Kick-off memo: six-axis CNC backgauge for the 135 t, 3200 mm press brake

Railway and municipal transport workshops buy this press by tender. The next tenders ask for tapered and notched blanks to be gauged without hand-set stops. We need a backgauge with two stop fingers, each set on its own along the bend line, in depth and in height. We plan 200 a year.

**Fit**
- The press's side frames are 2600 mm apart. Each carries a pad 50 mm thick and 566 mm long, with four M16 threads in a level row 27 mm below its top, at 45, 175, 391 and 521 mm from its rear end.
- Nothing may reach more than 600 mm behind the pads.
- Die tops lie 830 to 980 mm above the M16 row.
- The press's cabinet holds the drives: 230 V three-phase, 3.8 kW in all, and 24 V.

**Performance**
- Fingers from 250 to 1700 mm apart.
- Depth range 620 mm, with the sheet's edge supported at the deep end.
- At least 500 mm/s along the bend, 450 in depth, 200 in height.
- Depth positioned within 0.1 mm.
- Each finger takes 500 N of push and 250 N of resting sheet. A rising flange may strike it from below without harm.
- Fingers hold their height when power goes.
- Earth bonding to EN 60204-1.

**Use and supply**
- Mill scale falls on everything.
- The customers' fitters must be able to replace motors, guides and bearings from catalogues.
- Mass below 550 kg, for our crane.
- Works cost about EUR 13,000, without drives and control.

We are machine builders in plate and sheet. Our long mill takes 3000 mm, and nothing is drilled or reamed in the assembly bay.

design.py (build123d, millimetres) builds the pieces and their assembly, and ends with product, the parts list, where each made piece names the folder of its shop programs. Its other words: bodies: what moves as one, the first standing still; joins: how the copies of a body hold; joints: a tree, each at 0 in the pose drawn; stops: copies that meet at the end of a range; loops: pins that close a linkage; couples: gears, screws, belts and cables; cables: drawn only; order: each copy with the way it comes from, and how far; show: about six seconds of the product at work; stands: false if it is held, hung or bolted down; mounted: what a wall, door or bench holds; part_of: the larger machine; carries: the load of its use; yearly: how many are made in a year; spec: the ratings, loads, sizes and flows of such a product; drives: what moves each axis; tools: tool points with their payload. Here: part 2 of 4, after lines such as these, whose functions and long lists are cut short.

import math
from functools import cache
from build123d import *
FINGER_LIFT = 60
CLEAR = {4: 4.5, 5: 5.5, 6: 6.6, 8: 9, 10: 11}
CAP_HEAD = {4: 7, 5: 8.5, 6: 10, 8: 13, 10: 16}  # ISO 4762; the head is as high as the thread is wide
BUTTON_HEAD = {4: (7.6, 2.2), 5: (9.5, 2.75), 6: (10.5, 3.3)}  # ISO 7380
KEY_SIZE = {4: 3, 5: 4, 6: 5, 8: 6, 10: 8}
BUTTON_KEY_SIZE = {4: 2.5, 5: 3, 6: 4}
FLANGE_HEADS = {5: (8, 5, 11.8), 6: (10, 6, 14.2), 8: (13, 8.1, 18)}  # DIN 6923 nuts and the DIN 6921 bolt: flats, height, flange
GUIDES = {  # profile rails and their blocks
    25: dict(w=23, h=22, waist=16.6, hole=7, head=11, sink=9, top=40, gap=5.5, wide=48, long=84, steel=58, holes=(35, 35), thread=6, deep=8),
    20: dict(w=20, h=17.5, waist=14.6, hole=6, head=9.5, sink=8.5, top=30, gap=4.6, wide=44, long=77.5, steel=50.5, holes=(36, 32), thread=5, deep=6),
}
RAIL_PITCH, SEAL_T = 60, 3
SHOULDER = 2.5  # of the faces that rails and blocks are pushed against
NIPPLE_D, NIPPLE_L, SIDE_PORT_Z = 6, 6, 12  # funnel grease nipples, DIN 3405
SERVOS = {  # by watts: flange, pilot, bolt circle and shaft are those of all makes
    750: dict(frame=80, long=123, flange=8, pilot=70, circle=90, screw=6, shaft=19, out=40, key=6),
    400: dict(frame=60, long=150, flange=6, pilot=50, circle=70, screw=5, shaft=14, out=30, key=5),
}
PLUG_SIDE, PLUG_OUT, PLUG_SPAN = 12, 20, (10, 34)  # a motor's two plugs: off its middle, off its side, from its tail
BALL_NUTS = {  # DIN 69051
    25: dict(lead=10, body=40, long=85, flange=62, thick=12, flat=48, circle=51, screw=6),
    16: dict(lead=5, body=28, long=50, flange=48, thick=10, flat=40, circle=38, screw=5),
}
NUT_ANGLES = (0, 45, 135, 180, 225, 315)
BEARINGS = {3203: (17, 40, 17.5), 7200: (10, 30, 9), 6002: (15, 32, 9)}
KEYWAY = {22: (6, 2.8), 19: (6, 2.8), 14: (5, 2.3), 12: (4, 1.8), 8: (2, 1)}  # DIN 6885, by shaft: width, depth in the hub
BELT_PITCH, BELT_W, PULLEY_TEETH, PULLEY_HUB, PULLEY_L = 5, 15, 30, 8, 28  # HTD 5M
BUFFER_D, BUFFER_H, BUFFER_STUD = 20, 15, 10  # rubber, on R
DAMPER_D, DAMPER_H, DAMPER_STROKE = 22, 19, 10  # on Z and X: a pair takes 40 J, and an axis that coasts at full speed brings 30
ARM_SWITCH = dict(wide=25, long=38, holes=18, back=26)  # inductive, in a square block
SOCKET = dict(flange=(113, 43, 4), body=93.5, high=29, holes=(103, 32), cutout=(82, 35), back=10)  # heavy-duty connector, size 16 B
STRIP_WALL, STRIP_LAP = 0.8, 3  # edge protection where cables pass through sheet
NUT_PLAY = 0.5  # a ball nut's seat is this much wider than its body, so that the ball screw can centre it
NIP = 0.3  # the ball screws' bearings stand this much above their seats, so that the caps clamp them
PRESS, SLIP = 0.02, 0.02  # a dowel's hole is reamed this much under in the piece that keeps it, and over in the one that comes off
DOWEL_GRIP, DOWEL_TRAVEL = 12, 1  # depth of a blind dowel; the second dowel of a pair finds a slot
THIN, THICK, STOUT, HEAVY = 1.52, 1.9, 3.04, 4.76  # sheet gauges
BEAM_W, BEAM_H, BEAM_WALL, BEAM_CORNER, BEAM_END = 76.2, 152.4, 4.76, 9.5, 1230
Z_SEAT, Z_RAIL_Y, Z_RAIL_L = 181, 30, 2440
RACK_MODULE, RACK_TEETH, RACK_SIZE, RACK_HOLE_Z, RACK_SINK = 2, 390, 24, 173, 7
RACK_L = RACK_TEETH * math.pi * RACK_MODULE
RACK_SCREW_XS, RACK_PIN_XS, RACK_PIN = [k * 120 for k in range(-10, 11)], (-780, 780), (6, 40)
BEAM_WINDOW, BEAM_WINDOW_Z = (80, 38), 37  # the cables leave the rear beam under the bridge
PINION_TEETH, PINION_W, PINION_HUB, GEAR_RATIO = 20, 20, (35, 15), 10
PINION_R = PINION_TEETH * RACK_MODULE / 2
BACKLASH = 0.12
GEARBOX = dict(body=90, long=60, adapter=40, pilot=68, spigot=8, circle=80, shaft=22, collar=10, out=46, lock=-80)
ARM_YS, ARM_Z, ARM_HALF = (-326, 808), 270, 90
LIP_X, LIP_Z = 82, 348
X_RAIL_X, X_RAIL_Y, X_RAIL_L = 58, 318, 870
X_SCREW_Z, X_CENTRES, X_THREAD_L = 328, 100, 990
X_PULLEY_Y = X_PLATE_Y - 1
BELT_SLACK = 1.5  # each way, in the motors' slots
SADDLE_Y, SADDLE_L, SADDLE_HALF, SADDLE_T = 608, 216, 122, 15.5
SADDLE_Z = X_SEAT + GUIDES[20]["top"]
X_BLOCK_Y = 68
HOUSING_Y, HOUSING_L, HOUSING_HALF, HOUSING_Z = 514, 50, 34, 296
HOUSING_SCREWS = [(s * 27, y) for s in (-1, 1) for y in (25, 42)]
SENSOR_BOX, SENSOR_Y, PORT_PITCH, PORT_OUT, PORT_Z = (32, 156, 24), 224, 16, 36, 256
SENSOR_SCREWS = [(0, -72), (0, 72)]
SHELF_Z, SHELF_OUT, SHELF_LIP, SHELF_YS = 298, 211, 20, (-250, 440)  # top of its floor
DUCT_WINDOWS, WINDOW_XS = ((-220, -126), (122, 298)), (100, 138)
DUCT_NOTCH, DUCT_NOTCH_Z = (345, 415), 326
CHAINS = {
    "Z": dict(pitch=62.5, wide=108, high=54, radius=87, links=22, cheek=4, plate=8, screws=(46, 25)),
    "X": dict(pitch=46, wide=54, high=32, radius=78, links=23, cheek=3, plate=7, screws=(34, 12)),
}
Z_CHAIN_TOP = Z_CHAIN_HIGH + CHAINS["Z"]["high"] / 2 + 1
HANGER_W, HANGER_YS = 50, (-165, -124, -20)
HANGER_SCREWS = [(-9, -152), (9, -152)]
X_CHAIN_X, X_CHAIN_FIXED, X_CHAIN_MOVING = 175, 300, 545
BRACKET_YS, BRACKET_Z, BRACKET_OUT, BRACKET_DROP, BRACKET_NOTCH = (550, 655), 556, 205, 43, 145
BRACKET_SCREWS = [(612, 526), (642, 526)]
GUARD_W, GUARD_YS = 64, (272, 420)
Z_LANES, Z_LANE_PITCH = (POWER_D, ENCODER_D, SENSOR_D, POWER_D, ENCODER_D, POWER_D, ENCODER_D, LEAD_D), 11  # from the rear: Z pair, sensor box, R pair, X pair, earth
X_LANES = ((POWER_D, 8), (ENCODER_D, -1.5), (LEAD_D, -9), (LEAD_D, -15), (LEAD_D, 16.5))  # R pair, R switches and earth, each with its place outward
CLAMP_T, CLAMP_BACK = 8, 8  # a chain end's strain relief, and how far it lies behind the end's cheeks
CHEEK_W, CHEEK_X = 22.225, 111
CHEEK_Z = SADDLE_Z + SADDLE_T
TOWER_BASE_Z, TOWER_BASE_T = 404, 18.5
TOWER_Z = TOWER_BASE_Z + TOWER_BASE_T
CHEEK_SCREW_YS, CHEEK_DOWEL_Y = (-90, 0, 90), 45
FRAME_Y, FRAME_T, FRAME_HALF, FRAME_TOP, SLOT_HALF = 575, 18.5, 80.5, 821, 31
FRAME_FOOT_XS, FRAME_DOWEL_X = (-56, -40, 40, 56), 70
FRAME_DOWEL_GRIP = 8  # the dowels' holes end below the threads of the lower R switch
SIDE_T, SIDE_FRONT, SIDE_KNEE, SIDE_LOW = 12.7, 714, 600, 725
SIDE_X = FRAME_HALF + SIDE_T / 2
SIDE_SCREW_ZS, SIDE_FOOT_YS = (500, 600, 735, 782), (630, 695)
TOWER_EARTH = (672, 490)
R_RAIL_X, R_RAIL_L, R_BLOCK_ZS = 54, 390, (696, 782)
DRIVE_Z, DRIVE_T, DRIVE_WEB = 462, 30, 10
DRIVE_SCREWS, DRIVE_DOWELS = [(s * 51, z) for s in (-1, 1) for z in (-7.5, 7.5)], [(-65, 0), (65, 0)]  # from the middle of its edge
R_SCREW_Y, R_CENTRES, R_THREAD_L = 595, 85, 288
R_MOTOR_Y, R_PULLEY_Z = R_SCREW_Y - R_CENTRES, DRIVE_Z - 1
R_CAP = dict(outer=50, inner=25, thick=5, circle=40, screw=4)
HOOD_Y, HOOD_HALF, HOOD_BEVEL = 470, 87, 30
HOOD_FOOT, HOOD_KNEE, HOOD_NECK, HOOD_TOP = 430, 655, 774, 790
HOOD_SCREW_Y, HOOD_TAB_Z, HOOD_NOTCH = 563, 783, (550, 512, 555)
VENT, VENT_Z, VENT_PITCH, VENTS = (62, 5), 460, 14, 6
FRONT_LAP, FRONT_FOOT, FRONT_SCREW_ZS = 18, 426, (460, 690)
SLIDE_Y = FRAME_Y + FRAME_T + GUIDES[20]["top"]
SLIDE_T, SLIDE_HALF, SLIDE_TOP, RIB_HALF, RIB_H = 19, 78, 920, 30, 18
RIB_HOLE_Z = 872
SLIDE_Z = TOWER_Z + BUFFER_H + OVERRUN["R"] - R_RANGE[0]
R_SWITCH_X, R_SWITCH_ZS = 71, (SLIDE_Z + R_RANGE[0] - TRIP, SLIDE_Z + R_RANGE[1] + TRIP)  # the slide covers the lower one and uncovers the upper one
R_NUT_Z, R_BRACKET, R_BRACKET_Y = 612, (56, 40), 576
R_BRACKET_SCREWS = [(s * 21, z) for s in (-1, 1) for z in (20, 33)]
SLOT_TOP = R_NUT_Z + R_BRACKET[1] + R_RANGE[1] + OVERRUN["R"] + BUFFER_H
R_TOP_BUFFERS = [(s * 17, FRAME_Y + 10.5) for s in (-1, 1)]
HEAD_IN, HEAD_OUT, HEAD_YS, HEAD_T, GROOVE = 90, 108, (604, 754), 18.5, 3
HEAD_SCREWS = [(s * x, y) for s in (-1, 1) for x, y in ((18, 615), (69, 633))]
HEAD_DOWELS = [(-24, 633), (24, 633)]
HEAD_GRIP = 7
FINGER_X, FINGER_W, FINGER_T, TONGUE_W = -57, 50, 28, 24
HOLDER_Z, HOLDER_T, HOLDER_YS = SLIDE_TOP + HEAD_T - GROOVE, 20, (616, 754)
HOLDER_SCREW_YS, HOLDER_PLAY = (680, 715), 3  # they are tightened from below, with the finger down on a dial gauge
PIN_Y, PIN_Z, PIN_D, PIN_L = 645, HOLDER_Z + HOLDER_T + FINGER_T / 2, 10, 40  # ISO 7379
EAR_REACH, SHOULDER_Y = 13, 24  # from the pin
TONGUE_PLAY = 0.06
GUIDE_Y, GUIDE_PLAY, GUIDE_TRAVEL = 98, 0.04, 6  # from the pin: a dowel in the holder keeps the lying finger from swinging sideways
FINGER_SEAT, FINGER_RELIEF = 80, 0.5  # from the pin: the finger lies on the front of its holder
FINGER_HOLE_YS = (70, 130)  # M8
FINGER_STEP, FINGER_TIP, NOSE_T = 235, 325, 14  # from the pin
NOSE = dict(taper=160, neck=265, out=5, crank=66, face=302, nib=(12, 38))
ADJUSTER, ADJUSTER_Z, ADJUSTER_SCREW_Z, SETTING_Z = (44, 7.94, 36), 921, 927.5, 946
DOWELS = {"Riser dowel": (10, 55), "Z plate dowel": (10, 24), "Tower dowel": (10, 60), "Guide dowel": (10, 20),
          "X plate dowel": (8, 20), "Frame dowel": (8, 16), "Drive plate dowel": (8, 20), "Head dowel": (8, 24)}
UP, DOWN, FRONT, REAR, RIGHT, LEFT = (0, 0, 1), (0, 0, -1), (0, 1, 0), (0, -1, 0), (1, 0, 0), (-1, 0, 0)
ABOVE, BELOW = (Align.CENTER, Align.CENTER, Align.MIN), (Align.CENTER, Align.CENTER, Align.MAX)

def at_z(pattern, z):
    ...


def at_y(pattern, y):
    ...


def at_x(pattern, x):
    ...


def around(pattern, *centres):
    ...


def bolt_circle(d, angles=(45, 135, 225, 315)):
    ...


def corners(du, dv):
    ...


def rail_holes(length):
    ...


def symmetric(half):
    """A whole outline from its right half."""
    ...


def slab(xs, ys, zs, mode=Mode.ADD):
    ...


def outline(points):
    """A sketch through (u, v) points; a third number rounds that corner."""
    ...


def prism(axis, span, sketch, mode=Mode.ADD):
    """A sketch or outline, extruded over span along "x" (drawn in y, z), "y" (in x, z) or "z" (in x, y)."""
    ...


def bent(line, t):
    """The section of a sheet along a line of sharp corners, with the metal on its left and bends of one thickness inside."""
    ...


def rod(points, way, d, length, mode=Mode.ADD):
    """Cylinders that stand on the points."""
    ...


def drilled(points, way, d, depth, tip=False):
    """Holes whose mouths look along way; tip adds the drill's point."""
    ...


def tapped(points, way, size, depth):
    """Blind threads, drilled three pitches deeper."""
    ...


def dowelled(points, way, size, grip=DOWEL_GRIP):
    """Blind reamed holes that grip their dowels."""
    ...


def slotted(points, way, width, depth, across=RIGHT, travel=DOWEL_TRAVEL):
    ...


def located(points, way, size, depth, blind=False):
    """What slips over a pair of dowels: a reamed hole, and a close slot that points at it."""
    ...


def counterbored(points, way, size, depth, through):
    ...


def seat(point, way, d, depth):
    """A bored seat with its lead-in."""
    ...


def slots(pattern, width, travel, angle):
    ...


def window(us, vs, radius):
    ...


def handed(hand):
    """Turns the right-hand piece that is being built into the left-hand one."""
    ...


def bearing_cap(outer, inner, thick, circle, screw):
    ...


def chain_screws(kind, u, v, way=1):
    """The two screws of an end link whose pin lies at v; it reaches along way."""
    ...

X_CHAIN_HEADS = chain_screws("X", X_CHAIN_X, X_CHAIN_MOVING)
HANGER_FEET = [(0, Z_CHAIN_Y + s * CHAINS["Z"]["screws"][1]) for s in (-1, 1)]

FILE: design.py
@cache
def make_chain_hanger():
    """It holds the moving end of a Z chain under the arm; its underside lies at z = 0."""
    rear, web, front = HANGER_YS
    high = ARM_Z - Z_CHAIN_TOP - HEAVY
    with BuildPart() as hanger:
        prism("x", (-HANGER_W / 2, HANGER_W / 2), bent([(rear, high), (web, high), (web, 0), (front, 0)], HEAVY))
        drilled(at_z(HANGER_FEET, 0), DOWN, 6, HEAVY)
        drilled(at_z(HANGER_SCREWS, high), DOWN, 7, HEAVY)
    return hanger.part


@cache
def make_chain_guard():
    """It covers the cables where they turn into the X chain."""
    rear, front = (y - X_CHAIN_FIXED for y in GUARD_YS)
    with BuildPart() as guard:
        prism("x", (-GUARD_W / 2, GUARD_W / 2), bent([(rear, 0), (front, 0), (front, 1 - CHAINS["X"]["high"])], THIN))
        drilled(at_z(chain_screws("X", 0, 0), 0), DOWN, CLEAR[5], THIN)
    return guard.part


# ================================================================ saddle and tower
X_BLOCKS = [(s * X_RAIL_X, k * X_BLOCK_Y) for s in (-1, 1) for k in (-1, 1)]
X_BLOCK_SCREWS = around(corners(*GUIDES[20]["holes"][::-1]), *X_BLOCKS)
X_BLOCK_GRIP, HOUSING_GRIP, FOOT_GRIP, TOWER_GRIP, R_BLOCK_GRIP = 7, 8.5, 12, 10, 11
CHEEK_SCREWS = [(s * CHEEK_X, y) for s in (-1, 1) for y in CHEEK_SCREW_YS]
CHEEK_DOWELS = [(s * CHEEK_X, CHEEK_DOWEL_Y) for s in (-1, 1)]
FRAME_MID = FRAME_Y + FRAME_T / 2
TOWER_FEET = [(x, FRAME_MID) for x in FRAME_FOOT_XS] + [(s * SIDE_X, y) for s in (-1, 1) for y in SIDE_FOOT_YS]
R_LOW_BUFFERS = [(s * R_RAIL_X, SLIDE_Y + SLIDE_T / 2) for s in (-1, 1)]
R_BLOCKS = [(s * R_RAIL_X, z) for s in (-1, 1) for z in R_BLOCK_ZS]
R_BLOCK_SCREWS = around(corners(*GUIDES[20]["holes"][::-1]), *R_BLOCKS)
DRIVE_MID = DRIVE_Z + DRIVE_T / 2
FRAME_DOWELS = [(s * FRAME_DOWEL_X, FRAME_MID) for s in (-1, 1)]
BLOCK_PORT = {size: (g["steel"] + g["long"]) / 4 - SEAL_T / 2 for size, g in GUIDES.items()}  # from a block's middle to that of its return cap


@cache
def make_saddle():
    """Its origin lies in the blocks' seat; two of them are pushed against its shoulder."""
    edge = X_RAIL_X + GUIDES[20]["wide"] / 2
    with BuildPart() as saddle:
        prism("z", (-SHOULDER, SADDLE_T), window((-SADDLE_HALF, SADDLE_HALF), (-SADDLE_L / 2, SADDLE_L / 2), 2))
        slab((-edge - 1, edge), (-SADDLE_L / 2, SADDLE_L / 2), (-SHOULDER, 0), Mode.SUBTRACT)
        counterbored(at_z(X_BLOCK_SCREWS, SADDLE_T), UP, 5, SADDLE_T - X_BLOCK_GRIP, SADDLE_T)
        counterbored(at_z(around(HOUSING_SCREWS, (0, HOUSING_Y - SADDLE_Y)), SADDLE_T), UP, 6, SADDLE_T - HOUSING_GRIP, SADDLE_T)
        drilled(at_z(CHEEK_SCREWS, SADDLE_T), UP, 8, SADDLE_T + SHOULDER)
        located(at_z(CHEEK_DOWELS, SADDLE_T), UP, 10, SADDLE_T + SHOULDER)
    return saddle.part


@cache
def make_nut_housing():
    """Its origin lies on the screw's axis, in the face that the nut's flange seats on. The screw centres the nut in it, and the flange is tightened last."""
    nut, top = BALL_NUTS[25], SADDLE_Z - X_SCREW_Z
    with BuildPart() as housing:
        prism("y", (0, HOUSING_L), window((-HOUSING_HALF, HOUSING_HALF), (HOUSING_Z - X_SCREW_Z, top), 1))
        seat((0, 0, 0), REAR, nut["body"] + NUT_PLAY, HOUSING_L)
        tapped(at_y(bolt_circle(nut["circle"], NUT_ANGLES), 0), REAR, nut["screw"], 15)
        tapped(at_z(HOUSING_SCREWS, top), UP, 6, 13)
    return housing.part


@cache
def make_cheek():
    """It rises past the edge of the arm's cover."""
    high = TOWER_BASE_Z - CHEEK_Z
    with BuildPart() as cheek:
        Box(CHEEK_W, SADDLE_L, high, align=ABOVE)
        drilled([(0, y, high) for y in CHEEK_SCREW_YS], UP, CLEAR[8], high)
        drilled([(0, CHEEK_DOWEL_Y, high)], UP, 10 - PRESS, high)
    return cheek.part


@cache
def make_tower_base():
    with BuildPart() as base:
        prism("z", (0, TOWER_BASE_T), window((-SADDLE_HALF, SADDLE_HALF), (-SADDLE_L / 2, SADDLE_L / 2), 2))
        counterbored(at_z(CHEEK_SCREWS, TOWER_BASE_T), UP, 8, TOWER_BASE_T - TOWER_GRIP, TOWER_BASE_T)
        located(at_z(CHEEK_DOWELS, TOWER_BASE_T), UP, 10, TOWER_BASE_T)
        located(at_z(around(FRAME_DOWELS, (0, -SADDLE_Y)), TOWER_BASE_T), UP, 8, TOWER_BASE_T)
        counterbored(at_z(around(TOWER_FEET, (0, -SADDLE_Y)), 0), DOWN, 6, TOWER_BASE_T - FOOT_GRIP, TOWER_BASE_T)
        drilled(at_z(around(R_LOW_BUFFERS, (0, -SADDLE_Y)), TOWER_BASE_T), UP, 6, TOWER_BASE_T)
    return base.part


@cache
def make_tower_frame():
    """An arch that carries the four R blocks; belt and nut pass between its legs."""
    def raised(pattern):
        return around(pattern, (0, -TOWER_Z))

    top = FRAME_TOP - TOWER_Z
    with BuildPart() as frame:
        prism("y", (0, FRAME_T), symmetric([(SLOT_HALF, SLOT_TOP - TOWER_Z, 3.5), (SLOT_HALF, 0), (FRAME_HALF, 0), (FRAME_HALF, top)]))
        slab((R_RAIL_X + GUIDES[20]["wide"] / 2, FRAME_HALF), (FRAME_T, FRAME_T + SHOULDER), (R_BLOCK_ZS[0] - GUIDES[20]["steel"] / 2 - TOWER_Z, top))  # shoulder of two blocks
        counterbored(at_y(raised(R_BLOCK_SCREWS), 0), REAR, 5, FRAME_T - R_BLOCK_GRIP, FRAME_T)
        drilled(at_y(raised(around(R_BLOCKS, (0, -BLOCK_PORT[20]))), 0), REAR, 10, FRAME_T)  # for a grease gun
        drilled(at_y(raised(around(DRIVE_SCREWS, (0, DRIVE_MID))), 0), REAR, CLEAR[6], FRAME_T)
        located(at_y(raised(around(DRIVE_DOWELS, (0, DRIVE_MID))), 0), REAR, 8, FRAME_T)
        drilled(at_y(raised([(s * R_SWITCH_X, z) for s in (-1, 1) for z in R_SWITCH_ZS]), 0), REAR, 12, FRAME_T)  # M12 x 1
        tapped(at_y(raised([(s * R_RAIL_X, HOOD_TAB_Z) for s in (-1, 1)]), 0), REAR, 4, 10)
        tapped([(x, FRAME_T / 2, 0) for x in FRAME_FOOT_XS], DOWN, 6, 15)
        dowelled(at_z(around(FRAME_DOWELS, (0, -FRAME_Y)), 0), DOWN, 8, FRAME_DOWEL_GRIP)
        drilled(at_z(around(R_TOP_BUFFERS, (0, -FRAME_Y)), top), UP, 6, FRAME_TOP - SLOT_TOP)
        for s in (-1, 1):
            tapped([(s * FRAME_HALF, FRAME_T / 2, z - TOWER_Z) for z in SIDE_SCREW_ZS], (s, 0, 0), 6, 14)
    return frame.part


@cache
def make_tower_side():
    deep, top = SIDE_FRONT - FRAME_Y, FRAME_TOP - TOWER_Z
    with BuildPart() as side:
        prism("x", (-SIDE_T / 2, SIDE_T / 2), [(0, 0), (deep, 0), (deep, SIDE_LOW - TOWER_Z), (SIDE_KNEE - FRAME_Y, top), (0, top)])
        drilled([(SIDE_T / 2, FRAME_T / 2, z - TOWER_Z) for z in SIDE_SCREW_ZS], RIGHT, CLEAR[6], SIDE_T)
        drilled(at_x(around(BRACKET_SCREWS, (-FRAME_Y, -TOWER_Z)), SIDE_T / 2), RIGHT, 5, SIDE_T)
        drilled(at_x(around([TOWER_EARTH], (-FRAME_Y, -TOWER_Z)), SIDE_T / 2), RIGHT, 6, SIDE_T)
        tapped([(0, y - FRAME_Y, 0) for y in SIDE_FOOT_YS], DOWN, 6, 15)
        tapped([(0, deep, z - TOWER_Z) for z in FRONT_SCREW_ZS], FRONT, 4, 10)
    return side.part


@cache
def make_drive_plate():
    """It carries the R motor and the screw's bearings; its origin lies on the screw's axis."""
    motor, shoulder, wing = SERVOS[400], FRAME_Y - R_SCREW_Y, HOOD_HALF - THIN
    rear, nose = -R_CENTRES - motor["frame"] / 2 - 5, SLOT_HALF - 2
    with BuildPart() as plate:
        prism("z", (0, DRIVE_T), symmetric([(38, rear, 5), (38, shoulder - 23, 7), (wing, shoulder - 23, 2), (wing, shoulder, 2), (nose + 13, shoulder),
              (nose + 13, shoulder - 6, 5.9), (nose, shoulder - 6, 5.9), (nose, R_CAP["outer"] / 2, 8)]))
        slab((-wing, wing), (rear, motor["frame"] / 2 + 4 - R_CENTRES), (DRIVE_WEB, DRIVE_T), Mode.SUBTRACT)  # room for the motor
        prism("z", (0, DRIVE_WEB), slots([(0, -R_CENTRES)], motor["pilot"] + 0.2, 2 * BELT_SLACK, 90), Mode.SUBTRACT)
        prism("z", (0, DRIVE_WEB), slots(around(bolt_circle(motor["circle"]), (0, -R_CENTRES)), 6, 2 * BELT_SLACK, 90), Mode.SUBTRACT)
        drilled([(0, 0, DRIVE_T)], UP, R_CAP["inner"], DRIVE_T)
        seat((0, 0, DRIVE_T), UP, BEARINGS[7200][1], 2 * BEARINGS[7200][2] - NIP)
        tapped(at_z(bolt_circle(R_CAP["circle"]), DRIVE_T), UP, R_CAP["screw"], 9)
        tapped(at_y(around(DRIVE_SCREWS, (0, DRIVE_T / 2)), shoulder), FRONT, 6, 14)
        dowelled(at_y(around(DRIVE_DOWELS, (0, DRIVE_T / 2)), shoulder), FRONT, 8)
        for s in (-1, 1):
            tapped([(s * wing, HOOD_SCREW_Y - R_SCREW_Y, DRIVE_T / 2)], (s, 0, 0), 4, 10)
    return plate.part


@cache
def make_r_bearing_cap():
    return bearing_cap(**R_CAP)


@cache
def make_tower_cover():
    """Bevelled walls under a sloping lid, from one blank; its rear face lies at y = 0, its foot at z = 0."""
    deep, flat = FRAME_Y - HOOD_Y, HOOD_HALF - HOOD_BEVEL
    knee, neck, top = HOOD_KNEE - HOOD_FOOT, HOOD_NECK - HOOD_FOOT, HOOD_TOP - HOOD_FOOT
    rise = (neck - knee) / (deep - THIN)
    under = knee - THIN * math.hypot(1, rise) - 0.4  # the walls end just under the lid
    setback = 2 * THIN * math.tan(math.radians(22.5))
    bevel_top = under + rise * (HOOD_BEVEL - setback * math.sqrt(0.5))
    with BuildPart() as hood:
        prism("z", (0, top), bent([(-HOOD_HALF, deep - 0.3), (-HOOD_HALF, HOOD_BEVEL), (-flat, 0), (flat, 0), (HOOD_HALF, HOOD_BEVEL), (HOOD_HALF, deep - 0.3)], THIN))
        slab((setback - flat, flat - setback), (0, THIN), (under, top), Mode.SUBTRACT)
        for s in (-1, 1):
            wall = Plane((s * flat, 0, 0), (s, 1, 0), (1, -s, 0))
            length = HOOD_BEVEL * math.sqrt(2) - setback
            extrude(wall * outline([(-4, under), (setback, under), (length, bevel_top), (length + 1, bevel_top), (length + 1, top), (-4, top)]), amount=5, both=True, mode=Mode.SUBTRACT)
            prism("x", sorted((s * (HOOD_HALF - 5), s * HOOD_HALF)), [(HOOD_BEVEL - 1, bevel_top), (HOOD_BEVEL + setback, bevel_top), (deep, under + rise * deep), (deep, top), (HOOD_BEVEL - 1, top)], Mode.SUBTRACT)
        lid_line = [(deep - THIN, top), (deep - THIN, neck), (0, knee), (0, under - 5)]
        prism("x", (setback - flat, flat - setback), bent(lid_line, THIN))
        lid, run = Plane((0, 0, knee), RIGHT, (0, -rise, 1)), math.hypot(1, rise)
        edge = 2 * THIN * math.tan(math.atan2(1, rise) / 2)
        extrude(lid * outline(symmetric([(flat - setback, edge), (HOOD_HALF, HOOD_BEVEL * run), (HOOD_HALF, HOOD_BEVEL * run + 20)])), amount=THIN, dir=-lid.z_dir)
        prism("x", (-HOOD_HALF, HOOD_HALF), bent(lid_line[:2] + [(HOOD_BEVEL, knee + rise * HOOD_BEVEL)], THIN))
        prism("y", (0, THIN), slots([(0, VENT_Z - HOOD_FOOT + k * VENT_PITCH) for k in range(VENTS)], VENT[1], VENT[0] - VENT[1], 0), Mode.SUBTRACT)
        prism("x", (-HOOD_HALF, HOOD_HALF), window((HOOD_NOTCH[0] - HOOD_Y, 2 * deep), [z - HOOD_FOOT for z in HOOD_NOTCH[1:]], 5), Mode.SUBTRACT)  # for the cables, on either hand
        drilled([(s * R_RAIL_X, deep, HOOD_TAB_Z - HOOD_FOOT) for s in (-1, 1)], FRONT, 5, THIN)
        for s in (-1, 1):
            drilled([(s * HOOD_HALF, HOOD_SCREW_Y - HOOD_Y, DRIVE_MID - HOOD_FOOT)], (s, 0, 0), 5, THIN)
    return hood.part


@cache
def make_tower_front():
    half = FRAME_HALF + SIDE_T + 2
    with BuildPart() as front:
        prism("z", (0, SIDE_LOW - FRONT_FOOT), bent([(-half, -FRONT_LAP), (-half, 0), (half, 0), (half, -FRONT_LAP)], THIN))
        drilled([(s * SIDE_X, 0, z - FRONT_FOOT) for s in (-1, 1) for z in FRONT_SCREW_ZS], REAR, 5, THIN)
    return front.part


@cache
def make_chain_bracket(hand):
    """It holds the moving end of an X chain on the tower; its underside lies at z = 0."""
    wall, (rear, front) = FRAME_HALF + SIDE_T, BRACKET_YS
    with BuildPart() as bracket:
        slab((wall + 2 * HEAVY, BRACKET_OUT), (rear + 2 * HEAVY, front), (0, HEAVY))
        prism("y", (FRAME_Y + FRAME_T + 4, front), bent([(wall + HEAVY, -BRACKET_DROP), (wall + HEAVY, 0), (wall + 15, 0)], HEAVY))
        prism("x", (wall + 2 * HEAVY, BRACKET_NOTCH), bent([(rear + HEAVY, -BRACKET_DROP), (rear + HEAVY, 0), (rear + 15, 0)], HEAVY))
        drilled(at_z(X_CHAIN_HEADS, 0), DOWN, CLEAR[5], HEAVY)
        drilled(at_x(around(BRACKET_SCREWS, (0, -BRACKET_Z)), wall), LEFT, 6, HEAVY)
        handed(hand)
    return bracket.part


# ================================================================ slide, head and finger
R_RAIL_Z = SLIDE_TOP - R_RAIL_L / 2 - 0.5
R_RAIL_SCREWS = [(s * R_RAIL_X, R_RAIL_Z + z) for s in (-1, 1) for z in rail_holes(R_RAIL_L)]


@cache
def make_r_slide():
    """A plate with a rib between its rails; its origin lies in the rails' seat, at its top."""
    inner, rib_foot = R_RAIL_X - GUIDES[20]["w"] / 2, R_NUT_Z + R_BRACKET[1] - SLIDE_TOP
    with BuildPart() as slide:
        slab((-SLIDE_HALF, SLIDE_HALF), (0, SLIDE_T), (SLIDE_Z - SLIDE_TOP, 0))
        slab((-RIB_HALF, RIB_HALF), (-RIB_H, 0), (rib_foot, 0))
        slab((-inner, inner), (-SHOULDER, 0), (rib_foot, 0))  # the rails' shoulders, beside the rib
        for s in (-1, 1):
            slab((s * (RIB_HALF + 2), s * inner), (-SHOULDER, 0), (SLIDE_Z - SLIDE_TOP, rib_foot - 22))  # and below it
        drilled(at_y(around(R_RAIL_SCREWS, (0, -SLIDE_TOP)), 0), REAR, 5, SLIDE_T)
        drilled(at_y(around(R_BRACKET_SCREWS, (0, R_NUT_Z - SLIDE_TOP)), 0), REAR, CLEAR[6], SLIDE_T)
        drilled([(0, -RIB_H, RIB_HOLE_Z - SLIDE_TOP)], REAR, 12, RIB_H + SLIDE_T)
        tapped(at_z(around(HEAD_SCREWS, (0, -SLIDE_Y)), 0), UP, 8, 20)
        dowelled(at_z(around(HEAD_DOWELS, (0, -SLIDE_Y)), 0), UP, 8)
    return slide.part


@cache
def make_nut_bracket():
    """Its origin lies on the screw's axis, in the face that the nut's flange seats on. The screw centres the nut in it, and the flange is tightened last."""
    nut, (wide, high), front = BALL_NUTS[16], R_BRACKET, SLIDE_Y - R_SCREW_Y
    with BuildPart() as bracket:
        prism("z", (0, high), window((-wide / 2, wide / 2), (R_BRACKET_Y - R_SCREW_Y, front), 1))
        seat((0, 0, 0), DOWN, nut["body"] + NUT_PLAY, high)
        tapped(at_z(bolt_circle(nut["circle"], NUT_ANGLES), 0), DOWN, nut["screw"], 11.5)
        tapped(at_y(R_BRACKET_SCREWS, front), FRONT, 6, 13)
    return bracket.part


ADJUSTER_SCREWS = [(s * 13, ADJUSTER_SCREW_Z) for s in (-1, 1)]
GUIDE_DEPTH = DOWELS["Guide dowel"][1] - DOWEL_GRIP + 1


@cache
def make_head(hand):
    """Its origin lies over that of the slide; the holder is guided in its groove."""
    def set_back(pattern):
        return around(pattern, (0, -SLIDE_Y))

    rear, front = (y - SLIDE_Y for y in HEAD_YS)
    with BuildPart() as head:
        prism("z", (0, HEAD_T), window((-HEAD_IN, HEAD_OUT), (rear, front), 3))
        slab((FINGER_X - FINGER_W / 2 - 0.05, FINGER_X + FINGER_W / 2 + 0.05), (rear, front), (HEAD_T - GROOVE, HEAD_T), Mode.SUBTRACT)
        counterbored(at_z(set_back(HEAD_SCREWS), HEAD_T), UP, 8, HEAD_T - HEAD_GRIP, HEAD_T)
        located(at_z(set_back(HEAD_DOWELS), 0), DOWN, 8, HEAD_T)
        slotted(at_z(set_back([(FINGER_X, y) for y in HOLDER_SCREW_YS]), 0), DOWN, CLEAR[8], HEAD_T, FRONT, 2 * HOLDER_PLAY)
        tapped(at_y(around(ADJUSTER_SCREWS, (FINGER_X, -SLIDE_TOP)), rear), REAR, 5, 10)
        handed(hand)
    return head.part


@cache
def make_finger_holder():
    """A clevis on a foot; its origin lies on the pin's axis."""
    rear, front = (y - PIN_Y for y in HOLDER_YS)
    floor, half = -FINGER_T / 2, FINGER_W / 2
    with BuildPart() as holder:
        slab((-half, half), (rear, front), (floor - HOLDER_T, floor))
        slab((-half, half), (rear, EAR_REACH), (floor, EAR_REACH))
        slab((-TONGUE_W / 2, TONGUE_W / 2), (rear, EAR_REACH), (floor, EAR_REACH), Mode.SUBTRACT)
        drilled([(0, y - PIN_Y, floor) for y in HOLDER_SCREW_YS], UP, 8, HOLDER_T)
        dowelled([(0, GUIDE_Y, floor)], UP, 10)
        drilled([(half, 0, 0)], RIGHT, 8, FINGER_W)
        drilled([(half, 0, 0)], RIGHT, PIN_D, PIN_L - 0.5)
    return holder.part


@cache
def make_finger(hand):
    """It gauges on its nib, in the corner beside it, or on its upper step; its origin lies on the pin's axis."""
    half, tongue, r = FINGER_W / 2, (TONGUE_W - TONGUE_PLAY) / 2, FINGER_T / 2
    lift, hub = math.radians(FINGER_LIFT), r - FINGER_RELIEF
    tail = r * (1 + math.cos(lift)) / math.sin(lift)  # its corner meets the holder at full lift
    plan = [(tongue, -tail), (tongue, SHOULDER_Y, 3.5), (half, SHOULDER_Y, 2), (half, NOSE["taper"]), (NOSE["out"], NOSE["face"], 2),
            (-NOSE["nib"][0], NOSE["face"], 3.5), (-NOSE["nib"][0], FINGER_TIP, 3), (-NOSE["nib"][1], FINGER_TIP, 3), (-NOSE["nib"][1], NOSE["face"], 3.5),
            (-NOSE["crank"], NOSE["face"], 3), (-NOSE["crank"], NOSE["neck"] + 12, 3), (-half, NOSE["neck"] - 12, 10), (-half, SHOULDER_Y, 2), (-tongue, SHOULDER_Y, 3.5), (-tongue, -tail)]
    with BuildPart() as finger:
        prism("z", (-r, r), plan)
        slab((-NOSE["crank"], half), (FINGER_STEP, FINGER_TIP), (NOSE_T - r, r), Mode.SUBTRACT)
        heel = hub * math.tan(lift / 2)
        prism("x", (-half, half), [(-tail, r), (-tail, -r - 1), (FINGER_SEAT, -r - 1), (FINGER_SEAT, -hub), (-heel, -hub, hub)], Mode.SUBTRACT)
        drilled([(tongue, 0, 0)], RIGHT, PIN_D + 0.03, TONGUE_W)
        drilled([(0, y, r) for y in FINGER_HOLE_YS], UP, 8, FINGER_T)
        slotted([(0, GUIDE_Y, -r)], DOWN, DOWELS["Guide dowel"][0] + GUIDE_PLAY, GUIDE_DEPTH, FRONT, GUIDE_TRAVEL)
        handed(hand)
    return finger.part


@cache
def make_adjuster_plate():
    w, t, h = ADJUSTER
    with BuildPart() as plate:
        prism("y", (-t, 0), symmetric([(w / 2, 0, 3), (w / 2, h, 10)]))
        drilled(at_y(around(ADJUSTER_SCREWS, (0, -ADJUSTER_Z)), 0), FRONT, CLEAR[5], t)
        drilled([(0, 0, SETTING_Z - ADJUSTER_Z)], FRONT, 6, t)
    return plate.part


# ================================================================ bought: fasteners
def hexagon(flats):
    with BuildSketch(mode=Mode.PRIVATE) as shape:
        RegularPolygon(flats / 2, 6, major_radius=False)
    return shape.sketch


@cache
def make_screw(standard, d, length):
    with BuildPart() as screw:
        Cylinder(d / 2, length, align=BELOW)
        chamfer(screw.edges().sort_by(Axis.Z)[0], 0.45)
        if standard == "ISO4762":
            top, flats = d, KEY_SIZE[d]
            Cylinder(CAP_HEAD[d] / 2, top, align=ABOVE)
        else:
            (wide, top), flats = BUTTON_HEAD[d], BUTTON_KEY_SIZE[d]
            with BuildSketch(Plane.XZ):
                with BuildLine():
                    Polyline((0.27 * wide, top), (0, top), (0, 0), (wide / 2, 0), (wide / 2, 0.15 * top))
                    RadiusArc((wide / 2, 0.15 * top), (0.27 * wide, top), -0.6 * wide)
                make_face()
            revolve(axis=Axis.Z)
        prism("z", (0.45 * top, top), hexagon(flats), Mode.SUBTRACT)
    return screw.part


@cache
def make_nut(d, flats, high):
    with BuildPart() as nut:
        prism("z", (0, high), hexagon(flats))
        Hole(d / 2)
    return nut.part


@cache
def make_jack_screw():  # ISO 4017 M12 x 50
    with BuildPart() as screw:
        Cylinder(6, 50, align=BELOW)
        prism("z", (0, 7.5), hexagon(18))
    return screw.part


@cache
def make_set_screw(d, length):
    with BuildPart() as screw:
        Cylinder(d / 2, length, align=BELOW)
        chamfer(screw.edges().sort_by(Axis.Z)[0], 0.6)
        prism("z", (-d / 2, 0), hexagon(d / 2), Mode.SUBTRACT)
    return screw.part


@cache
def make_finger_pin():  # ISO 7379 10 x 40
    with BuildPart() as pin:
        Cylinder(4, 13, align=BELOW)
        Cylinder(PIN_D / 2, PIN_L, align=ABOVE)
        rod([(0, 0, PIN_L)], UP, 16, 7)
        prism("z", (PIN_L + 2.8, PIN_L + 7), hexagon(5), Mode.SUBTRACT)
    return pin.part


def flange_head(d):
    flats, high, flange = FLANGE_HEADS[d]
    prism("z", (0, high), hexagon(flats))
    Cylinder(flange / 2, 1.1, align=ABOVE)
    with Locations((0, 0, 1.1)):
        Cone(flange / 2, flats / 2, 0.22 * (flange - flats), align=ABOVE)


@cache
def make_flange_nut(d):  # DIN 6923; the teeth under its flange are left off
    with BuildPart() as nut:
        flange_head(d)
        Hole(d / 2)
    return nut.part


@cache
def make_flange_bolt(d, length):  # DIN 6921
    with BuildPart() as bolt:
        Cylinder(d / 2, length, align=BELOW)
        chamfer(bolt.edges().sort_by(Axis.Z)[0], 0.8)
        flange_head(d)
    return bolt.part


@cache
def make_spring_pin(d, length):  # ISO 8752, as it sits in its hole
    with BuildPart() as pin:
        Cylinder(d / 2, length, align=BELOW)
        chamfer(pin.edges().filter_by(GeomType.CIRCLE), 0.6)
        Hole(0.3 * d)
        slab((0, d), (-0.06 * d, 0.06 * d), (-length, 0), Mode.SUBTRACT)
    return pin.part


@cache
def make_earth_washer():  # serrated, DIN 6798 A, pressed flat
    with BuildPart() as washer:
        Cylinder(5.5, 0.7, align=ABOVE)
        Hole(3.2)
        with PolarLocations(5.5, 12):
            Box(2.4, 0.4, 0.7, align=ABOVE, mode=Mode.SUBTRACT)
    return washer.part


@cache
def make_dowel(d, length):
    with BuildPart() as dowel:
        Cylinder(d / 2, length, align=ABOVE)
        chamfer(dowel.edges().filter_by(GeomType.CIRCLE), 0.6)
    return dowel.part


@cache
def make_clinch_nut():
    with BuildPart() as nut:
        Cylinder(4.35, 2, align=ABOVE)
        Cylinder(3.2, 0.9, align=BELOW)
        Hole(2.5)
    return nut.part


@cache
def make_standoff():
    high = LIP_Z - SHELF_Z
    with BuildPart() as standoff:
        prism("z", (0, high), hexagon(8))
        drilled([(0, 0, 0)], DOWN, 5, 10)
        drilled([(0, 0, high)], UP, 5, 10)
    return standoff.part


@cache
def make_circlip():  # DIN 471 15 x 1
    with BuildPart() as ring:
        with BuildSketch():
            with Locations((0, 0.44)):
                Circle(8.9)
            with Locations((0, -4.3)):
                Rectangle(10.1, 6.2, align=(Align.CENTER, Align.MAX))
            Circle(7.15, mode=Mode.SUBTRACT)
            Rectangle(3.3, 12, align=(Align.CENTER, Align.MAX), mode=Mode.SUBTRACT)
            with Locations((-3.35, -8.6), (3.35, -8.6)):
                Circle(0.85, mode=Mode.SUBTRACT)
        extrude(amount=1)
    return ring.part


@cache
def make_locknut(d, outer, high):  # slotted, with a nylon locking ring
    with BuildPart() as nut:
        Cylinder(outer / 2, high, align=ABOVE)
        Cone(outer / 2 - 2, outer / 2 + high, high + 2, align=ABOVE, mode=Mode.INTERSECT)
        Hole(d / 2)
        with PolarLocations(outer / 2, 4):
            Box(3, 3, high, align=ABOVE, mode=Mode.SUBTRACT)
    return nut.part


def key_bar(shaft, span, mode=Mode.ADD):
    """A round-ended key, or its seat, on the +x side of a shaft along z."""
    w, proud = KEYWAY[shaft]
    top = shaft / 2 + proud - 0.3 * w / 5
    prism("x", (top - w, top), slots([(0, sum(span) / 2)], w, span[1] - span[0] - w, 90), mode)


@cache
def make_key(shaft, length):
    with BuildPart() as key:
        key_bar(shaft, (0, length))
    return key.part


def keyway(shaft, span):
    w, proud = KEYWAY[shaft]
    slab((0, shaft / 2 + proud), (-w / 2, w / 2), span, Mode.SUBTRACT)


# ================================================================ bought: guides
def rail_section(size, play):
    g = GUIDES[size]
    w, n, h = g["w"] / 2 + play, g["waist"] / 2 + play, g["h"]
    return symmetric([(w, -play), (w, 0.45 * h), (n, 0.58 * h), (n, 0.68 * h), (w, 0.8 * h), (w, 0.95 * h + play), (w - 0.05 * h, h + play)])


@cache
def make_rail(size, length):
    g = GUIDES[size]
    points = [(x, 0, g["h"]) for x in rail_holes(length)]
    with BuildPart() as rail:
        prism("x", (-length / 2, length / 2), rail_section(size, 0))
        drilled(points, UP, g["hole"], g["h"])
        drilled(points, UP, g["head"], g["sink"])
    return rail.part


@cache
def make_block(size):
    g = GUIDES[size]
    caps = g["long"] / 2 - SEAL_T
    with BuildPart() as block:
        slab((-g["steel"] / 2, g["steel"] / 2), (-g["wide"] / 2, g["wide"] / 2), (g["gap"], g["top"]))
        slab((-caps, caps), (0.5 - g["wide"] / 2, g["wide"] / 2 - 0.5), (g["gap"], g["top"] - 1))  # return caps
        prism("x", (-caps, caps), rail_section(size, 0.1), Mode.SUBTRACT)
        drilled(at_z(corners(*g["holes"]), g["top"]), UP, g["thread"], g["deep"])
    return block.part


@cache
def make_block_seals(size, port):
    """Both end seals of a block, and its grease nipple: in the port at its "end", "side" or "top"."""
    g = GUIDES[size]
    end = g["long"] / 2
    mouth, way, length = {"end": ((-end, 0, (g["h"] + g["top"]) / 2), LEFT, NIPPLE_L / 2), "side": ((-BLOCK_PORT[size], g["wide"] / 2 - 0.5, SIDE_PORT_Z), FRONT, NIPPLE_L),
                          "top": ((-BLOCK_PORT[size], 0, g["top"] - 1), UP, NIPPLE_L)}[port]
    with BuildPart() as seals:
        for s in (-1, 1):
            slab((s * (end - SEAL_T), s * end), (0.5 - g["wide"] / 2, g["wide"] / 2 - 0.5), (g["gap"], g["top"] - 1))
        rod([mouth], way, NIPPLE_D, length)
        prism("x", (-end, end), rail_section(size, 0.1), Mode.SUBTRACT)
    return seals.part

@cache
def make_bearing_ring(number, which):
    bore, outer, wide = BEARINGS[number]
    race = bore + 0.32 * (outer - bore)
    inside, outside = (bore, race) if which == "inner" else (race + 0.2, outer)
    with BuildPart() as ring:
        Cylinder(outside / 2, wide, align=ABOVE)
        Hole(inside / 2)
    return ring.part


@cache
def make_buffer_stud():
    with BuildPart() as stud:
        Cylinder(BUFFER_D / 2 - 0.5, 2, align=ABOVE)
        Cylinder(3, BUFFER_STUD, align=BELOW)
    return stud.part


@cache
def make_buffer():
    with BuildPart() as buffer:
        rod([(0, 0, 2)], UP, BUFFER_D, BUFFER_H - 2)
        fillet(buffer.edges().sort_by(Axis.Z)[-1], 2)
    return buffer.part


DAMPER_FLOOR = 4


@cache
def make_damper():
    """A hollow barrel that folds outward as it is pressed."""
    with BuildPart() as damper:
        Cylinder(DAMPER_D / 2, DAMPER_H, align=ABOVE)
        fillet(damper.edges().filter_by(GeomType.CIRCLE), 3)
        drilled([(0, 0, DAMPER_H)], UP, DAMPER_D / 2, DAMPER_H - DAMPER_FLOOR)
        Hole(3)
    return damper.part


@cache
def make_damper_stud():
    """The damper's own screw; its low head stays under the stroke."""
    with BuildPart() as stud:
        rod([(0, 0, DAMPER_FLOOR)], UP, CAP_HEAD[6], DAMPER_H - DAMPER_STROKE - DAMPER_FLOOR - 1)
        rod([(0, 0, DAMPER_FLOOR)], DOWN, 6, DAMPER_FLOOR + BUFFER_STUD)
        prism("z", (DAMPER_FLOOR + 1, DAMPER_H), hexagon(BUTTON_KEY_SIZE[6]), Mode.SUBTRACT)
    return stud.part


# ================================================================ bought: drives
def motor_section(frame):
    relief = 0.18 * frame  # room for the flange screws and their key
    half = frame / 2
    return symmetric([(half - relief, -half), (half - relief, relief - half, 0.4 * relief), (half, relief - half), (half, half - relief), (half - relief, half - relief, 0.4 * relief), (half - relief, half)])


@cache
def make_servo_case(watts):
    """The flange lies at z = 0, the shaft points up, the plugs stand on the +x side."""
    m = SERVOS[watts]
    half, tail = m["frame"] / 2, -m["long"]
    with BuildPart() as case:
        prism("z", (-m["flange"], 0), window((-half, half), (-half, half), 5))
        prism("z", (tail + 8, -m["flange"]), motor_section(m["frame"]))
        rod([(0, 0, tail)], UP, m["frame"] - 10, 8)  # encoder cap
        Cylinder(m["pilot"] / 2, 3, align=ABOVE)
        for s in (-1, 1):
            slab((half, half + PLUG_OUT + 6), (s * (PLUG_SIDE - 8), s * (PLUG_SIDE + 6)), [tail + z for z in PLUG_SPAN])
        drilled(at_z(bolt_circle(m["circle"]), 0), UP, CLEAR[m["screw"]], m["flange"])
        drilled([(0, 0, 3)], UP, m["shaft"] + 0.1, m["long"] - 8)
        drilled([(0, 0, -20)], UP, 0.55 * m["frame"] + 1, 62)
    return case.part


@cache
def make_servo_rotor(watts):
    m = SERVOS[watts]
    with BuildPart() as rotor:
        rod([(0, 0, m["out"])], DOWN, m["shaft"], m["out"] + m["long"] - 12)
        chamfer(rotor.edges().sort_by(Axis.Z)[-1], 0.8)
        rod([(0, 0, -20.1)], DOWN, 0.55 * m["frame"], 61.8)
        key_bar(m["shaft"], (m["out"] - 23, m["out"] - 2))
    return rotor.part


@cache
def make_gearbox_case():
    """Its output face lies at z = 0."""
    g, m = GEARBOX, SERVOS[750]
    back, half = -g["long"] - g["adapter"], m["frame"] / 2
    with BuildPart() as case:
        Cylinder(g["body"] / 2, g["long"], align=BELOW)
        Cylinder(g["pilot"] / 2, g["spigot"], align=ABOVE)
        prism("z", (back, -g["long"]), window((-half, half), (-half, half), 5))
        drilled(at_z(bolt_circle(g["circle"]), 0), UP, 6, 13)
        drilled(at_z(bolt_circle(m["circle"]), back), DOWN, m["screw"], 14)
        drilled([(0, 0, back)], DOWN, m["pilot"], 4)
        drilled([(0, 0, g["spigot"])], UP, 30.1, g["spigot"] - back)
        drilled([(0, 0, back)], DOWN, 36.1, 50)
        drilled([(0, 0, -25)], UP, 56.2, 25)
        drilled([(0, half, g["lock"])], FRONT, 9, half)  # for the set screw's key
    return case.part


@cache
def make_gearbox_input():
    back = -GEARBOX["long"] - GEARBOX["adapter"]
    with BuildPart() as hub:
        rod([(0, 0, back + 5)], UP, 36, 45)
        drilled([(0, 0, back + 5)], DOWN, SERVOS[750]["shaft"], 37)
        keyway(SERVOS[750]["shaft"], (back + 5, back + 42))
        drilled([(0, 18, GEARBOX["lock"])], FRONT, 5, 18)
    return hub.part


@cache
def make_gearbox_output():
    g = GEARBOX
    with BuildPart() as shaft:
        rod([(0, 0, -49.8)], UP, 56, 24.7)  # planet carrier
        rod([(0, 0, -30)], UP, 30, 30 + g["collar"])
        Cylinder(g["shaft"] / 2, g["out"], align=ABOVE)
        key_bar(g["shaft"], (g["collar"] + 4, g["out"] - 4))
    return shaft.part


@cache
def make_pinion():
    """Involute teeth of 20 degrees; one points along +x, over the keyway."""
    angle = math.radians(20)
    base, root = PINION_R * math.cos(angle), PINION_R - 1.25 * RACK_MODULE
    half = (math.pi * RACK_MODULE / 2 - BACKLASH) / (2 * PINION_R) + math.tan(angle) - angle

    def flank(r, side):
        roll = math.acos(min(base / r, 1))
        turn = side * (half - math.tan(roll) + roll)
        return r * math.cos(turn), r * math.sin(turn)

    radii = (base, base + 0.5, PINION_R, PINION_R + RACK_MODULE / 2, PINION_R + RACK_MODULE)
    with BuildSketch() as tooth:
        with BuildLine():
            for side in (-1, 1):
                Spline(*[flank(r, side) for r in radii])
            Line(flank(radii[-1], -1), flank(radii[-1], 1))
            Polyline(flank(base, -1), flank(root - 1, -1), flank(root - 1, 1), flank(base, 1))
        make_face()
    hub_d, hub = PINION_HUB
    with BuildPart() as pinion:
        Cylinder(hub_d / 2, hub, align=ABOVE)
        with BuildSketch(Plane.XY.offset(hub)):
            Circle(root)
            with PolarLocations(0, PINION_TEETH):
                add(tooth.sketch)
        extrude(amount=PINION_W)
        Hole(GEARBOX["shaft"] / 2)
        keyway(GEARBOX["shaft"], (0, hub + PINION_W))
        rod([(0, 0, hub / 2)], FRONT, 5, hub_d / 2, Mode.SUBTRACT)  # for the set screw
    return pinion.part


@cache
def make_rack():
    """Its back lies at z = 0, its seat at y = 0; the teeth point down."""
    pitch, slope = math.pi * RACK_MODULE, math.tan(math.radians(20))
    tip, root = pitch / 4 - RACK_MODULE * slope, pitch / 4 + 1.25 * RACK_MODULE * slope
    low, high = -RACK_SIZE, 2.25 * RACK_MODULE - RACK_SIZE
    teeth = [((k + 0.5) * pitch - RACK_L / 2 + x, z) for k in range(RACK_TEETH) for x, z in ((-root, high), (-tip, low), (tip, low), (root, high))]
    points = [(x, -RACK_SIZE, RACK_HOLE_Z - Z_SEAT) for x in RACK_SCREW_XS]
    with BuildPart() as rack:
        prism("y", (-RACK_SIZE, 0), Face(Wire.make_polygon([(-RACK_L / 2, 0), (-RACK_L / 2, high), *teeth, (RACK_L / 2, high), (RACK_L / 2, 0)])))
        counterbored(points, REAR, 6, RACK_SINK, RACK_SIZE)
        drilled([(x, 0, RACK_HOLE_Z - Z_SEAT) for x in RACK_PIN_XS], FRONT, RACK_PIN[0], RACK_SIZE)
    return rack.part


X_END = (17, 15, 12)  # journal, locknut thread and pulley seat of the X screw
R_END = (10, 10, 8)
X_END_L = ARM_YS[0] + NIP - X_PULLEY_Y  # from the screw's shoulder to the pulley
R_END_L = DRIVE_Z + DRIVE_T + NIP - R_PULLEY_Z
KEY_L, KEY_FROM = 20, 2


def ball_screw(d, length, end, journal, reach):
    """Its shoulder lies at z = 0, the thread above, the drive end below."""
    rod([(0, 0, 0)], UP, d, length)
    rod([(0, 0, 0)], DOWN, end[0], journal)
    rod([(0, 0, 0)], DOWN, end[1], reach)
    rod([(0, 0, 0)], DOWN, end[2], reach + PULLEY_L - 2)
    key_bar(end[2], (-reach - KEY_FROM - KEY_L, -reach - KEY_FROM), Mode.SUBTRACT)


@cache
def make_x_screw():
    bore, _, wide = BEARINGS[6002]
    with BuildPart() as screw:
        ball_screw(25, X_THREAD_L, X_END, BEARINGS[3203][2] - 1, X_END_L)
        rod([(0, 0, X_THREAD_L)], UP, bore, wide)
        rod([(0, 0, X_THREAD_L + wide)], UP, 14.3, 1.1)
        rod([(0, 0, X_THREAD_L + wide + 1.1)], UP, bore, 3)
    return screw.part


@cache
def make_r_screw():
    with BuildPart() as screw:
        ball_screw(16, R_THREAD_L, R_END, 2 * BEARINGS[7200][2], R_END_L)
        chamfer(screw.edges().sort_by(Axis.Z)[-1], 1)
    return screw.part


@cache
def make_ball_nut(d):
    """Its flange lies below z = 0, its body above."""
    n = BALL_NUTS[d]
    with BuildPart() as nut:
        Cylinder(n["flange"] / 2, n["thick"], align=BELOW)
        Box(n["flange"], n["flat"], n["thick"], align=BELOW, mode=Mode.INTERSECT)
        drilled(at_z(bolt_circle(n["circle"], NUT_ANGLES), 0), UP, CLEAR[n["screw"]], n["thick"])
        Cylinder(n["body"] / 2, n["long"] - n["thick"], align=ABOVE)
        chamfer(nut.edges().filter_by(GeomType.CIRCLE).sort_by(Axis.Z)[-1], 0.8)
        Hole(d / 2)
        if d == 25:  # its grease nipple looks along the trough
            rod(at_z(bolt_circle(n["circle"], [-22.5]), -n["thick"]), DOWN, NIPPLE_D, NIPPLE_L)
        else:  # or into the tower's cover
            rod([(0, -n["flat"] / 2, -n["thick"] / 2)], REAR, NIPPLE_D, NIPPLE_L)
    return nut.part


PULLEY_R = PULLEY_TEETH * BELT_PITCH / (2 * math.pi)


@cache
def make_pulley(bore, flanged):
    """The end of its hub lies at z = 0. A motor's pulley has no flanges: it goes through the pilot slot and into the belt together with its motor."""
    tips = PULLEY_R - 0.57
    with BuildPart() as pulley:
        Cylinder(17.5, PULLEY_HUB, align=ABOVE)
        with BuildSketch(Plane.XY.offset(PULLEY_HUB)):
            Circle(tips)
            with PolarLocations(tips, PULLEY_TEETH):
                SlotOverall(4.4, 3.3, mode=Mode.SUBTRACT)
        extrude(amount=PULLEY_L - PULLEY_HUB)
        if flanged:
            rod([(0, 0, PULLEY_HUB), (0, 0, PULLEY_L - 1.5)], UP, 51, 1.5)
        Hole(bore / 2)
        keyway(bore, (0, PULLEY_L))
        rod([(0, 0, PULLEY_HUB / 2)], FRONT, 5, 18, Mode.SUBTRACT)  # for the set screw
    return pulley.part


@cache
def make_belt(centres):
    """Round two equal pulleys, at x = 0 and x = centres."""
    half_turn = math.pi * PULLEY_R

    def point(s, depth):
        r = PULLEY_R - depth
        flip, s = divmod(s, centres + half_turn)
        turn = max(s - centres, 0) / PULLEY_R
        x, y = min(s, centres) + r * math.sin(turn), r * math.cos(turn)
        return (centres - x, -y) if flip else (x, y)

    count = round(2 * (centres + half_turn) / BELT_PITCH)
    inside = [point((k + 0.5) * BELT_PITCH + u, depth) for k in range(count) for u, depth in ((-1.6, 0.5), (-0.8, 2.3), (0.8, 2.3), (1.6, 0.5))]
    with BuildPart() as belt:
        prism("z", (-BELT_W / 2, BELT_W / 2), slots([(centres / 2, 0)], 2 * PULLEY_R + 2.4, centres, 0))
        prism("z", (-BELT_W / 2, BELT_W / 2), Face(Wire.make_polygon(inside)), Mode.SUBTRACT)
    return belt.part


# ================================================================ bought: chains and electrics
def chain_cheeks(kind, which, reach):
    """The outer cheeks of the pin at x = 0, or the inner ones; they run on to x = reach."""
    c = CHAINS[kind]
    h, edge = c["high"] / 2, c["wide"] / 2 - (c["cheek"] + 0.2) * (which == "inner")
    spans = [(-edge, c["cheek"] - edge), (edge - c["cheek"], edge)]
    with BuildSketch(mode=Mode.PRIVATE) as cheek:
        Circle(h)
        add(outline([(0, -h), (reach[0], -h), (reach[1], h), (0, h)]))
        Circle(0.22 * h + 0.1 * (which == "inner"), mode=Mode.SUBTRACT)
    return spans, cheek.sketch


def chain_bend(kind):
    return 2 * math.degrees(math.asin(CHAINS[kind]["pitch"] / (2 * CHAINS[kind]["radius"])))


@cache
def make_chain_link(kind):
    """From its pin at x = 0 to the next; the chain bends toward +z."""
    c = CHAINS[kind]
    p, h, half = c["pitch"], c["high"] / 2, c["wide"] / 2
    clear, room = h * math.tan(math.radians(chain_bend(kind) / 2 + 1)) + 2, half - 2 * c["cheek"] - 0.2
    with BuildPart() as link:
        for which, x, way in (("outer", 0, 1), ("inner", p, -1)):
            spans, cheek = chain_cheeks(kind, which, (way * (p - 0.35 * h), way * (p - clear - 0.15 * h)))
            for span in spans:
                prism("y", span, Pos(x, 0) * (cheek - Pos(way * p, 0) * Face(Wire.make_circle(h + 0.4))))
        for s in (-1, 1):
            slab((h + 1, p - h - 1), (s * (room - 0.5), s * half), (-h, h))
        slab((1.5, p - 1.5), (0.3 - room, room - 0.3), (-h, c["cheek"] - h))
        slab((clear, p - clear), (0.3 - room, room - 0.3), (h - c["cheek"], h))
    return link.part


@cache
def make_chain_pins(kind):
    c = CHAINS[kind]
    h, half = c["high"] / 2, c["wide"] / 2
    with BuildPart() as pins:
        for s in (-1, 1):
            rod([(0, s * half, 0)], (0, s, 0), 0.72 * h, 1.5)
            rod([(0, s * half, 0)], (0, -s, 0), 0.44 * h, 2 * c["cheek"] + 0.2)
    return pins.part


@cache
def make_chain_end(kind, which):
    """The fixed end has inner cheeks, the moving end outer ones; its pin lies at x = 0."""
    c = CHAINS[kind]
    p, h, half = c["pitch"], c["high"] / 2, c["wide"] / 2
    way = -1 if which == "inner" else 1
    room, (back, side) = half - 2 * c["cheek"] - 0.2, c["screws"]
    with BuildPart() as end:
        spans, cheek = chain_cheeks(kind, which, (way * (h + 3), way * (h + 3)))
        for span in spans:
            prism("y", span, cheek)
        slab((way * (h + 2), way * p), (-half, half), (-h - 1, h + 1))
        slab((way * (h + 2), way * p), (-room, room), (c["plate"] - h - 1, h + 1 - c["plate"]), Mode.SUBTRACT)
        drilled([(way * back, s * side, h + 1) for s in (-1, 1)], UP, 5, 2 * h + 2)  # threaded inserts
    return end.part


@cache
def make_cable_clamp(kind):
    """A rubber comb in a chain's end; each cable is squeezed into a slot of its own."""
    c = CHAINS[kind]
    room, h = c["wide"] / 2 - 2 * c["cheek"] - 0.2, c["high"] / 2 + 1 - c["plate"]
    lanes = X_LANES if kind == "X" else [(d, (k - (len(Z_LANES) - 1) / 2) * Z_LANE_PITCH) for k, d in enumerate(Z_LANES)]
    with BuildPart() as clamp:
        Box(CLAMP_T, 2 * room, 2 * h)
        for d, y in lanes:
            prism("x", (-CLAMP_T, CLAMP_T), slots([(y, h / 2)], d, 2 * h, 90), Mode.SUBTRACT)
    return clamp.part


@cache
def make_switch(length):
    """Its face lies at z = 0."""
    with BuildPart() as switch:
        Cylinder(6, length - 4, align=BELOW)
        Cylinder(4.5, length, align=BELOW)
    return switch.part


@cache
def make_sensor_box():
    w, long, h = SENSOR_BOX
    with BuildPart() as box:
        prism("z", (-h, 0), window((-w / 2, w / 2), (-long / 2, long / 2), 4))
        rod([(w / 2, k * PORT_PITCH, PORT_Z - ARM_Z) for k in range(-4, 5)], RIGHT, 11, PORT_OUT - w / 2)  # keyed M8 plugs
        drilled(at_z(SENSOR_SCREWS, 0), UP, CLEAR[4], h)
        drilled(at_z(SENSOR_SCREWS, -h), DOWN, 8, 4)
    return box.part


@cache
def make_arm_switch():
    """Its face lies at y = 0, its seat at z = 0."""
    wide, long, holes, back = ARM_SWITCH.values()
    with BuildPart() as switch:
        prism("y", (-long, 0), window((-wide / 2, wide / 2), (-wide, 0), 1))
        drilled([(s * holes / 2, -back, 0) for s in (-1, 1)], UP, CLEAR[4], wide)
    return switch.part


@cache
def make_socket():
    """A bulkhead housing with its insert and locking pins; its flange lies on z = 0."""
    (long, wide, t), body, high = SOCKET["flange"], SOCKET["body"], SOCKET["high"]
    w, h = (size / 2 - 1 for size in SOCKET["cutout"])
    with BuildPart() as socket:
        prism("z", (0, t), window((-long / 2, long / 2), (-wide / 2, wide / 2), 4))
        prism("z", (t, high), window((-body / 2, body / 2), (-wide / 2, wide / 2), 4))
        prism("z", (-SOCKET["back"], 0), window((-w, w), (-h, h), 5))
        prism("z", (high - 16, high), window((-w, w), (-h, h), 2), Mode.SUBTRACT)
        slab((w - 4, w), (-2, 2), (high - 16, high))  # key
        for s in (-1, 1):
            rod([(x, s * wide / 2, high - 9) for x in (-body / 4, body / 4)], (0, s, 0), 6, 6)
        drilled(at_z(corners(*SOCKET["holes"]), t), UP, CLEAR[4], t)
    return socket.part


STRIPS = {  # size of the opening, its corners, the sheet; a notch takes the half toward +x
    "Rear window strip": (WINDOW_XS[1] - WINDOW_XS[0], DUCT_WINDOWS[0][1] - DUCT_WINDOWS[0][0], 8, THICK, False),
    "Front window strip": (WINDOW_XS[1] - WINDOW_XS[0], DUCT_WINDOWS[1][1] - DUCT_WINDOWS[1][0], 8, THICK, False),
    "Duct strip": (2 * (DUCT_NOTCH_Z - SHELF_Z - 2), DUCT_NOTCH[1] - DUCT_NOTCH[0], 5, THIN, True),
    "Tower strip": (2 * (FRAME_Y - 1 - HOOD_NOTCH[0]), HOOD_NOTCH[2] - HOOD_NOTCH[1], 5, THIN, True),
    "Beam strip": (*BEAM_WINDOW, 5, BEAM_WALL, False),
}


@cache
def make_edge_strip(long, wide, radius, t, notch):
    """A channel that lines an opening in a sheet, whose middle lies at z = 0."""
    def opening(by):
        return outline(window((-long / 2 - by, long / 2 + by), (-wide / 2 - by, wide / 2 + by), radius + by))

    half = t / 2 + STRIP_WALL
    with BuildPart() as strip:
        prism("z", (-half, half), opening(STRIP_LAP) - opening(-STRIP_WALL))
        prism("z", (-t / 2, t / 2), opening(2 * STRIP_LAP) - opening(0), Mode.SUBTRACT)
        if notch:
            slab((-long, 0), (-wide, wide), (-half, half), Mode.SUBTRACT)
    return strip.part


@cache
def make_earth_gland():  # M12 x 1.5
    with BuildPart() as gland:
        rod([(0, 0, 5.5)], UP, 16.8, 16.5)
        fillet(gland.edges().sort_by(Axis.Z)[-1], 3)
        rod([(0, 0, -8)], UP, 12, 13.5)
        prism("z", (0, 3.5), hexagon(15))
        Hole(3.25)
    return gland.part


@cache
def make_ring_terminal():
    with BuildPart() as terminal:
        Cylinder(6, 1, align=ABOVE)
        slab((0, 12), (-3, 3), (0, 1))
        rod([(10, 0, 3.2)], RIGHT, 6, 12)
        Hole(3.2)
    return terminal.part


# ================================================================ how the chains lie
def chain_points(kind, end):
    """The pins of a chain as (u, v): from (0, 0) along u, round the loop and back to the moving end."""
    c = CHAINS[kind]
    pitch, r = c["pitch"], c["radius"]

    def path(s, centre):
        du, dv = end[0] - centre, end[1] - r
        wrap = math.atan2(dv, du) % math.tau + math.asin(r / math.hypot(du, dv))
        turn = min(max(s - centre, 0) / r, wrap)
        rest = s - centre - turn * r
        return centre + r * math.sin(turn) + rest * math.cos(turn), r - r * math.cos(turn) + rest * math.sin(turn)

    centre = (c["links"] * pitch - math.pi * r + end[0]) / 2
    for _ in range(6):
        points, s = [(0, 0)], 0
        for _ in range(c["links"] - 1):
            s += pitch
            for _ in range(4):
                s += pitch - math.dist(path(s, centre), points[-1])
            points.append(path(s, centre))
        centre += (pitch - math.dist(points[-1], end)) / 2
    return points + [end]
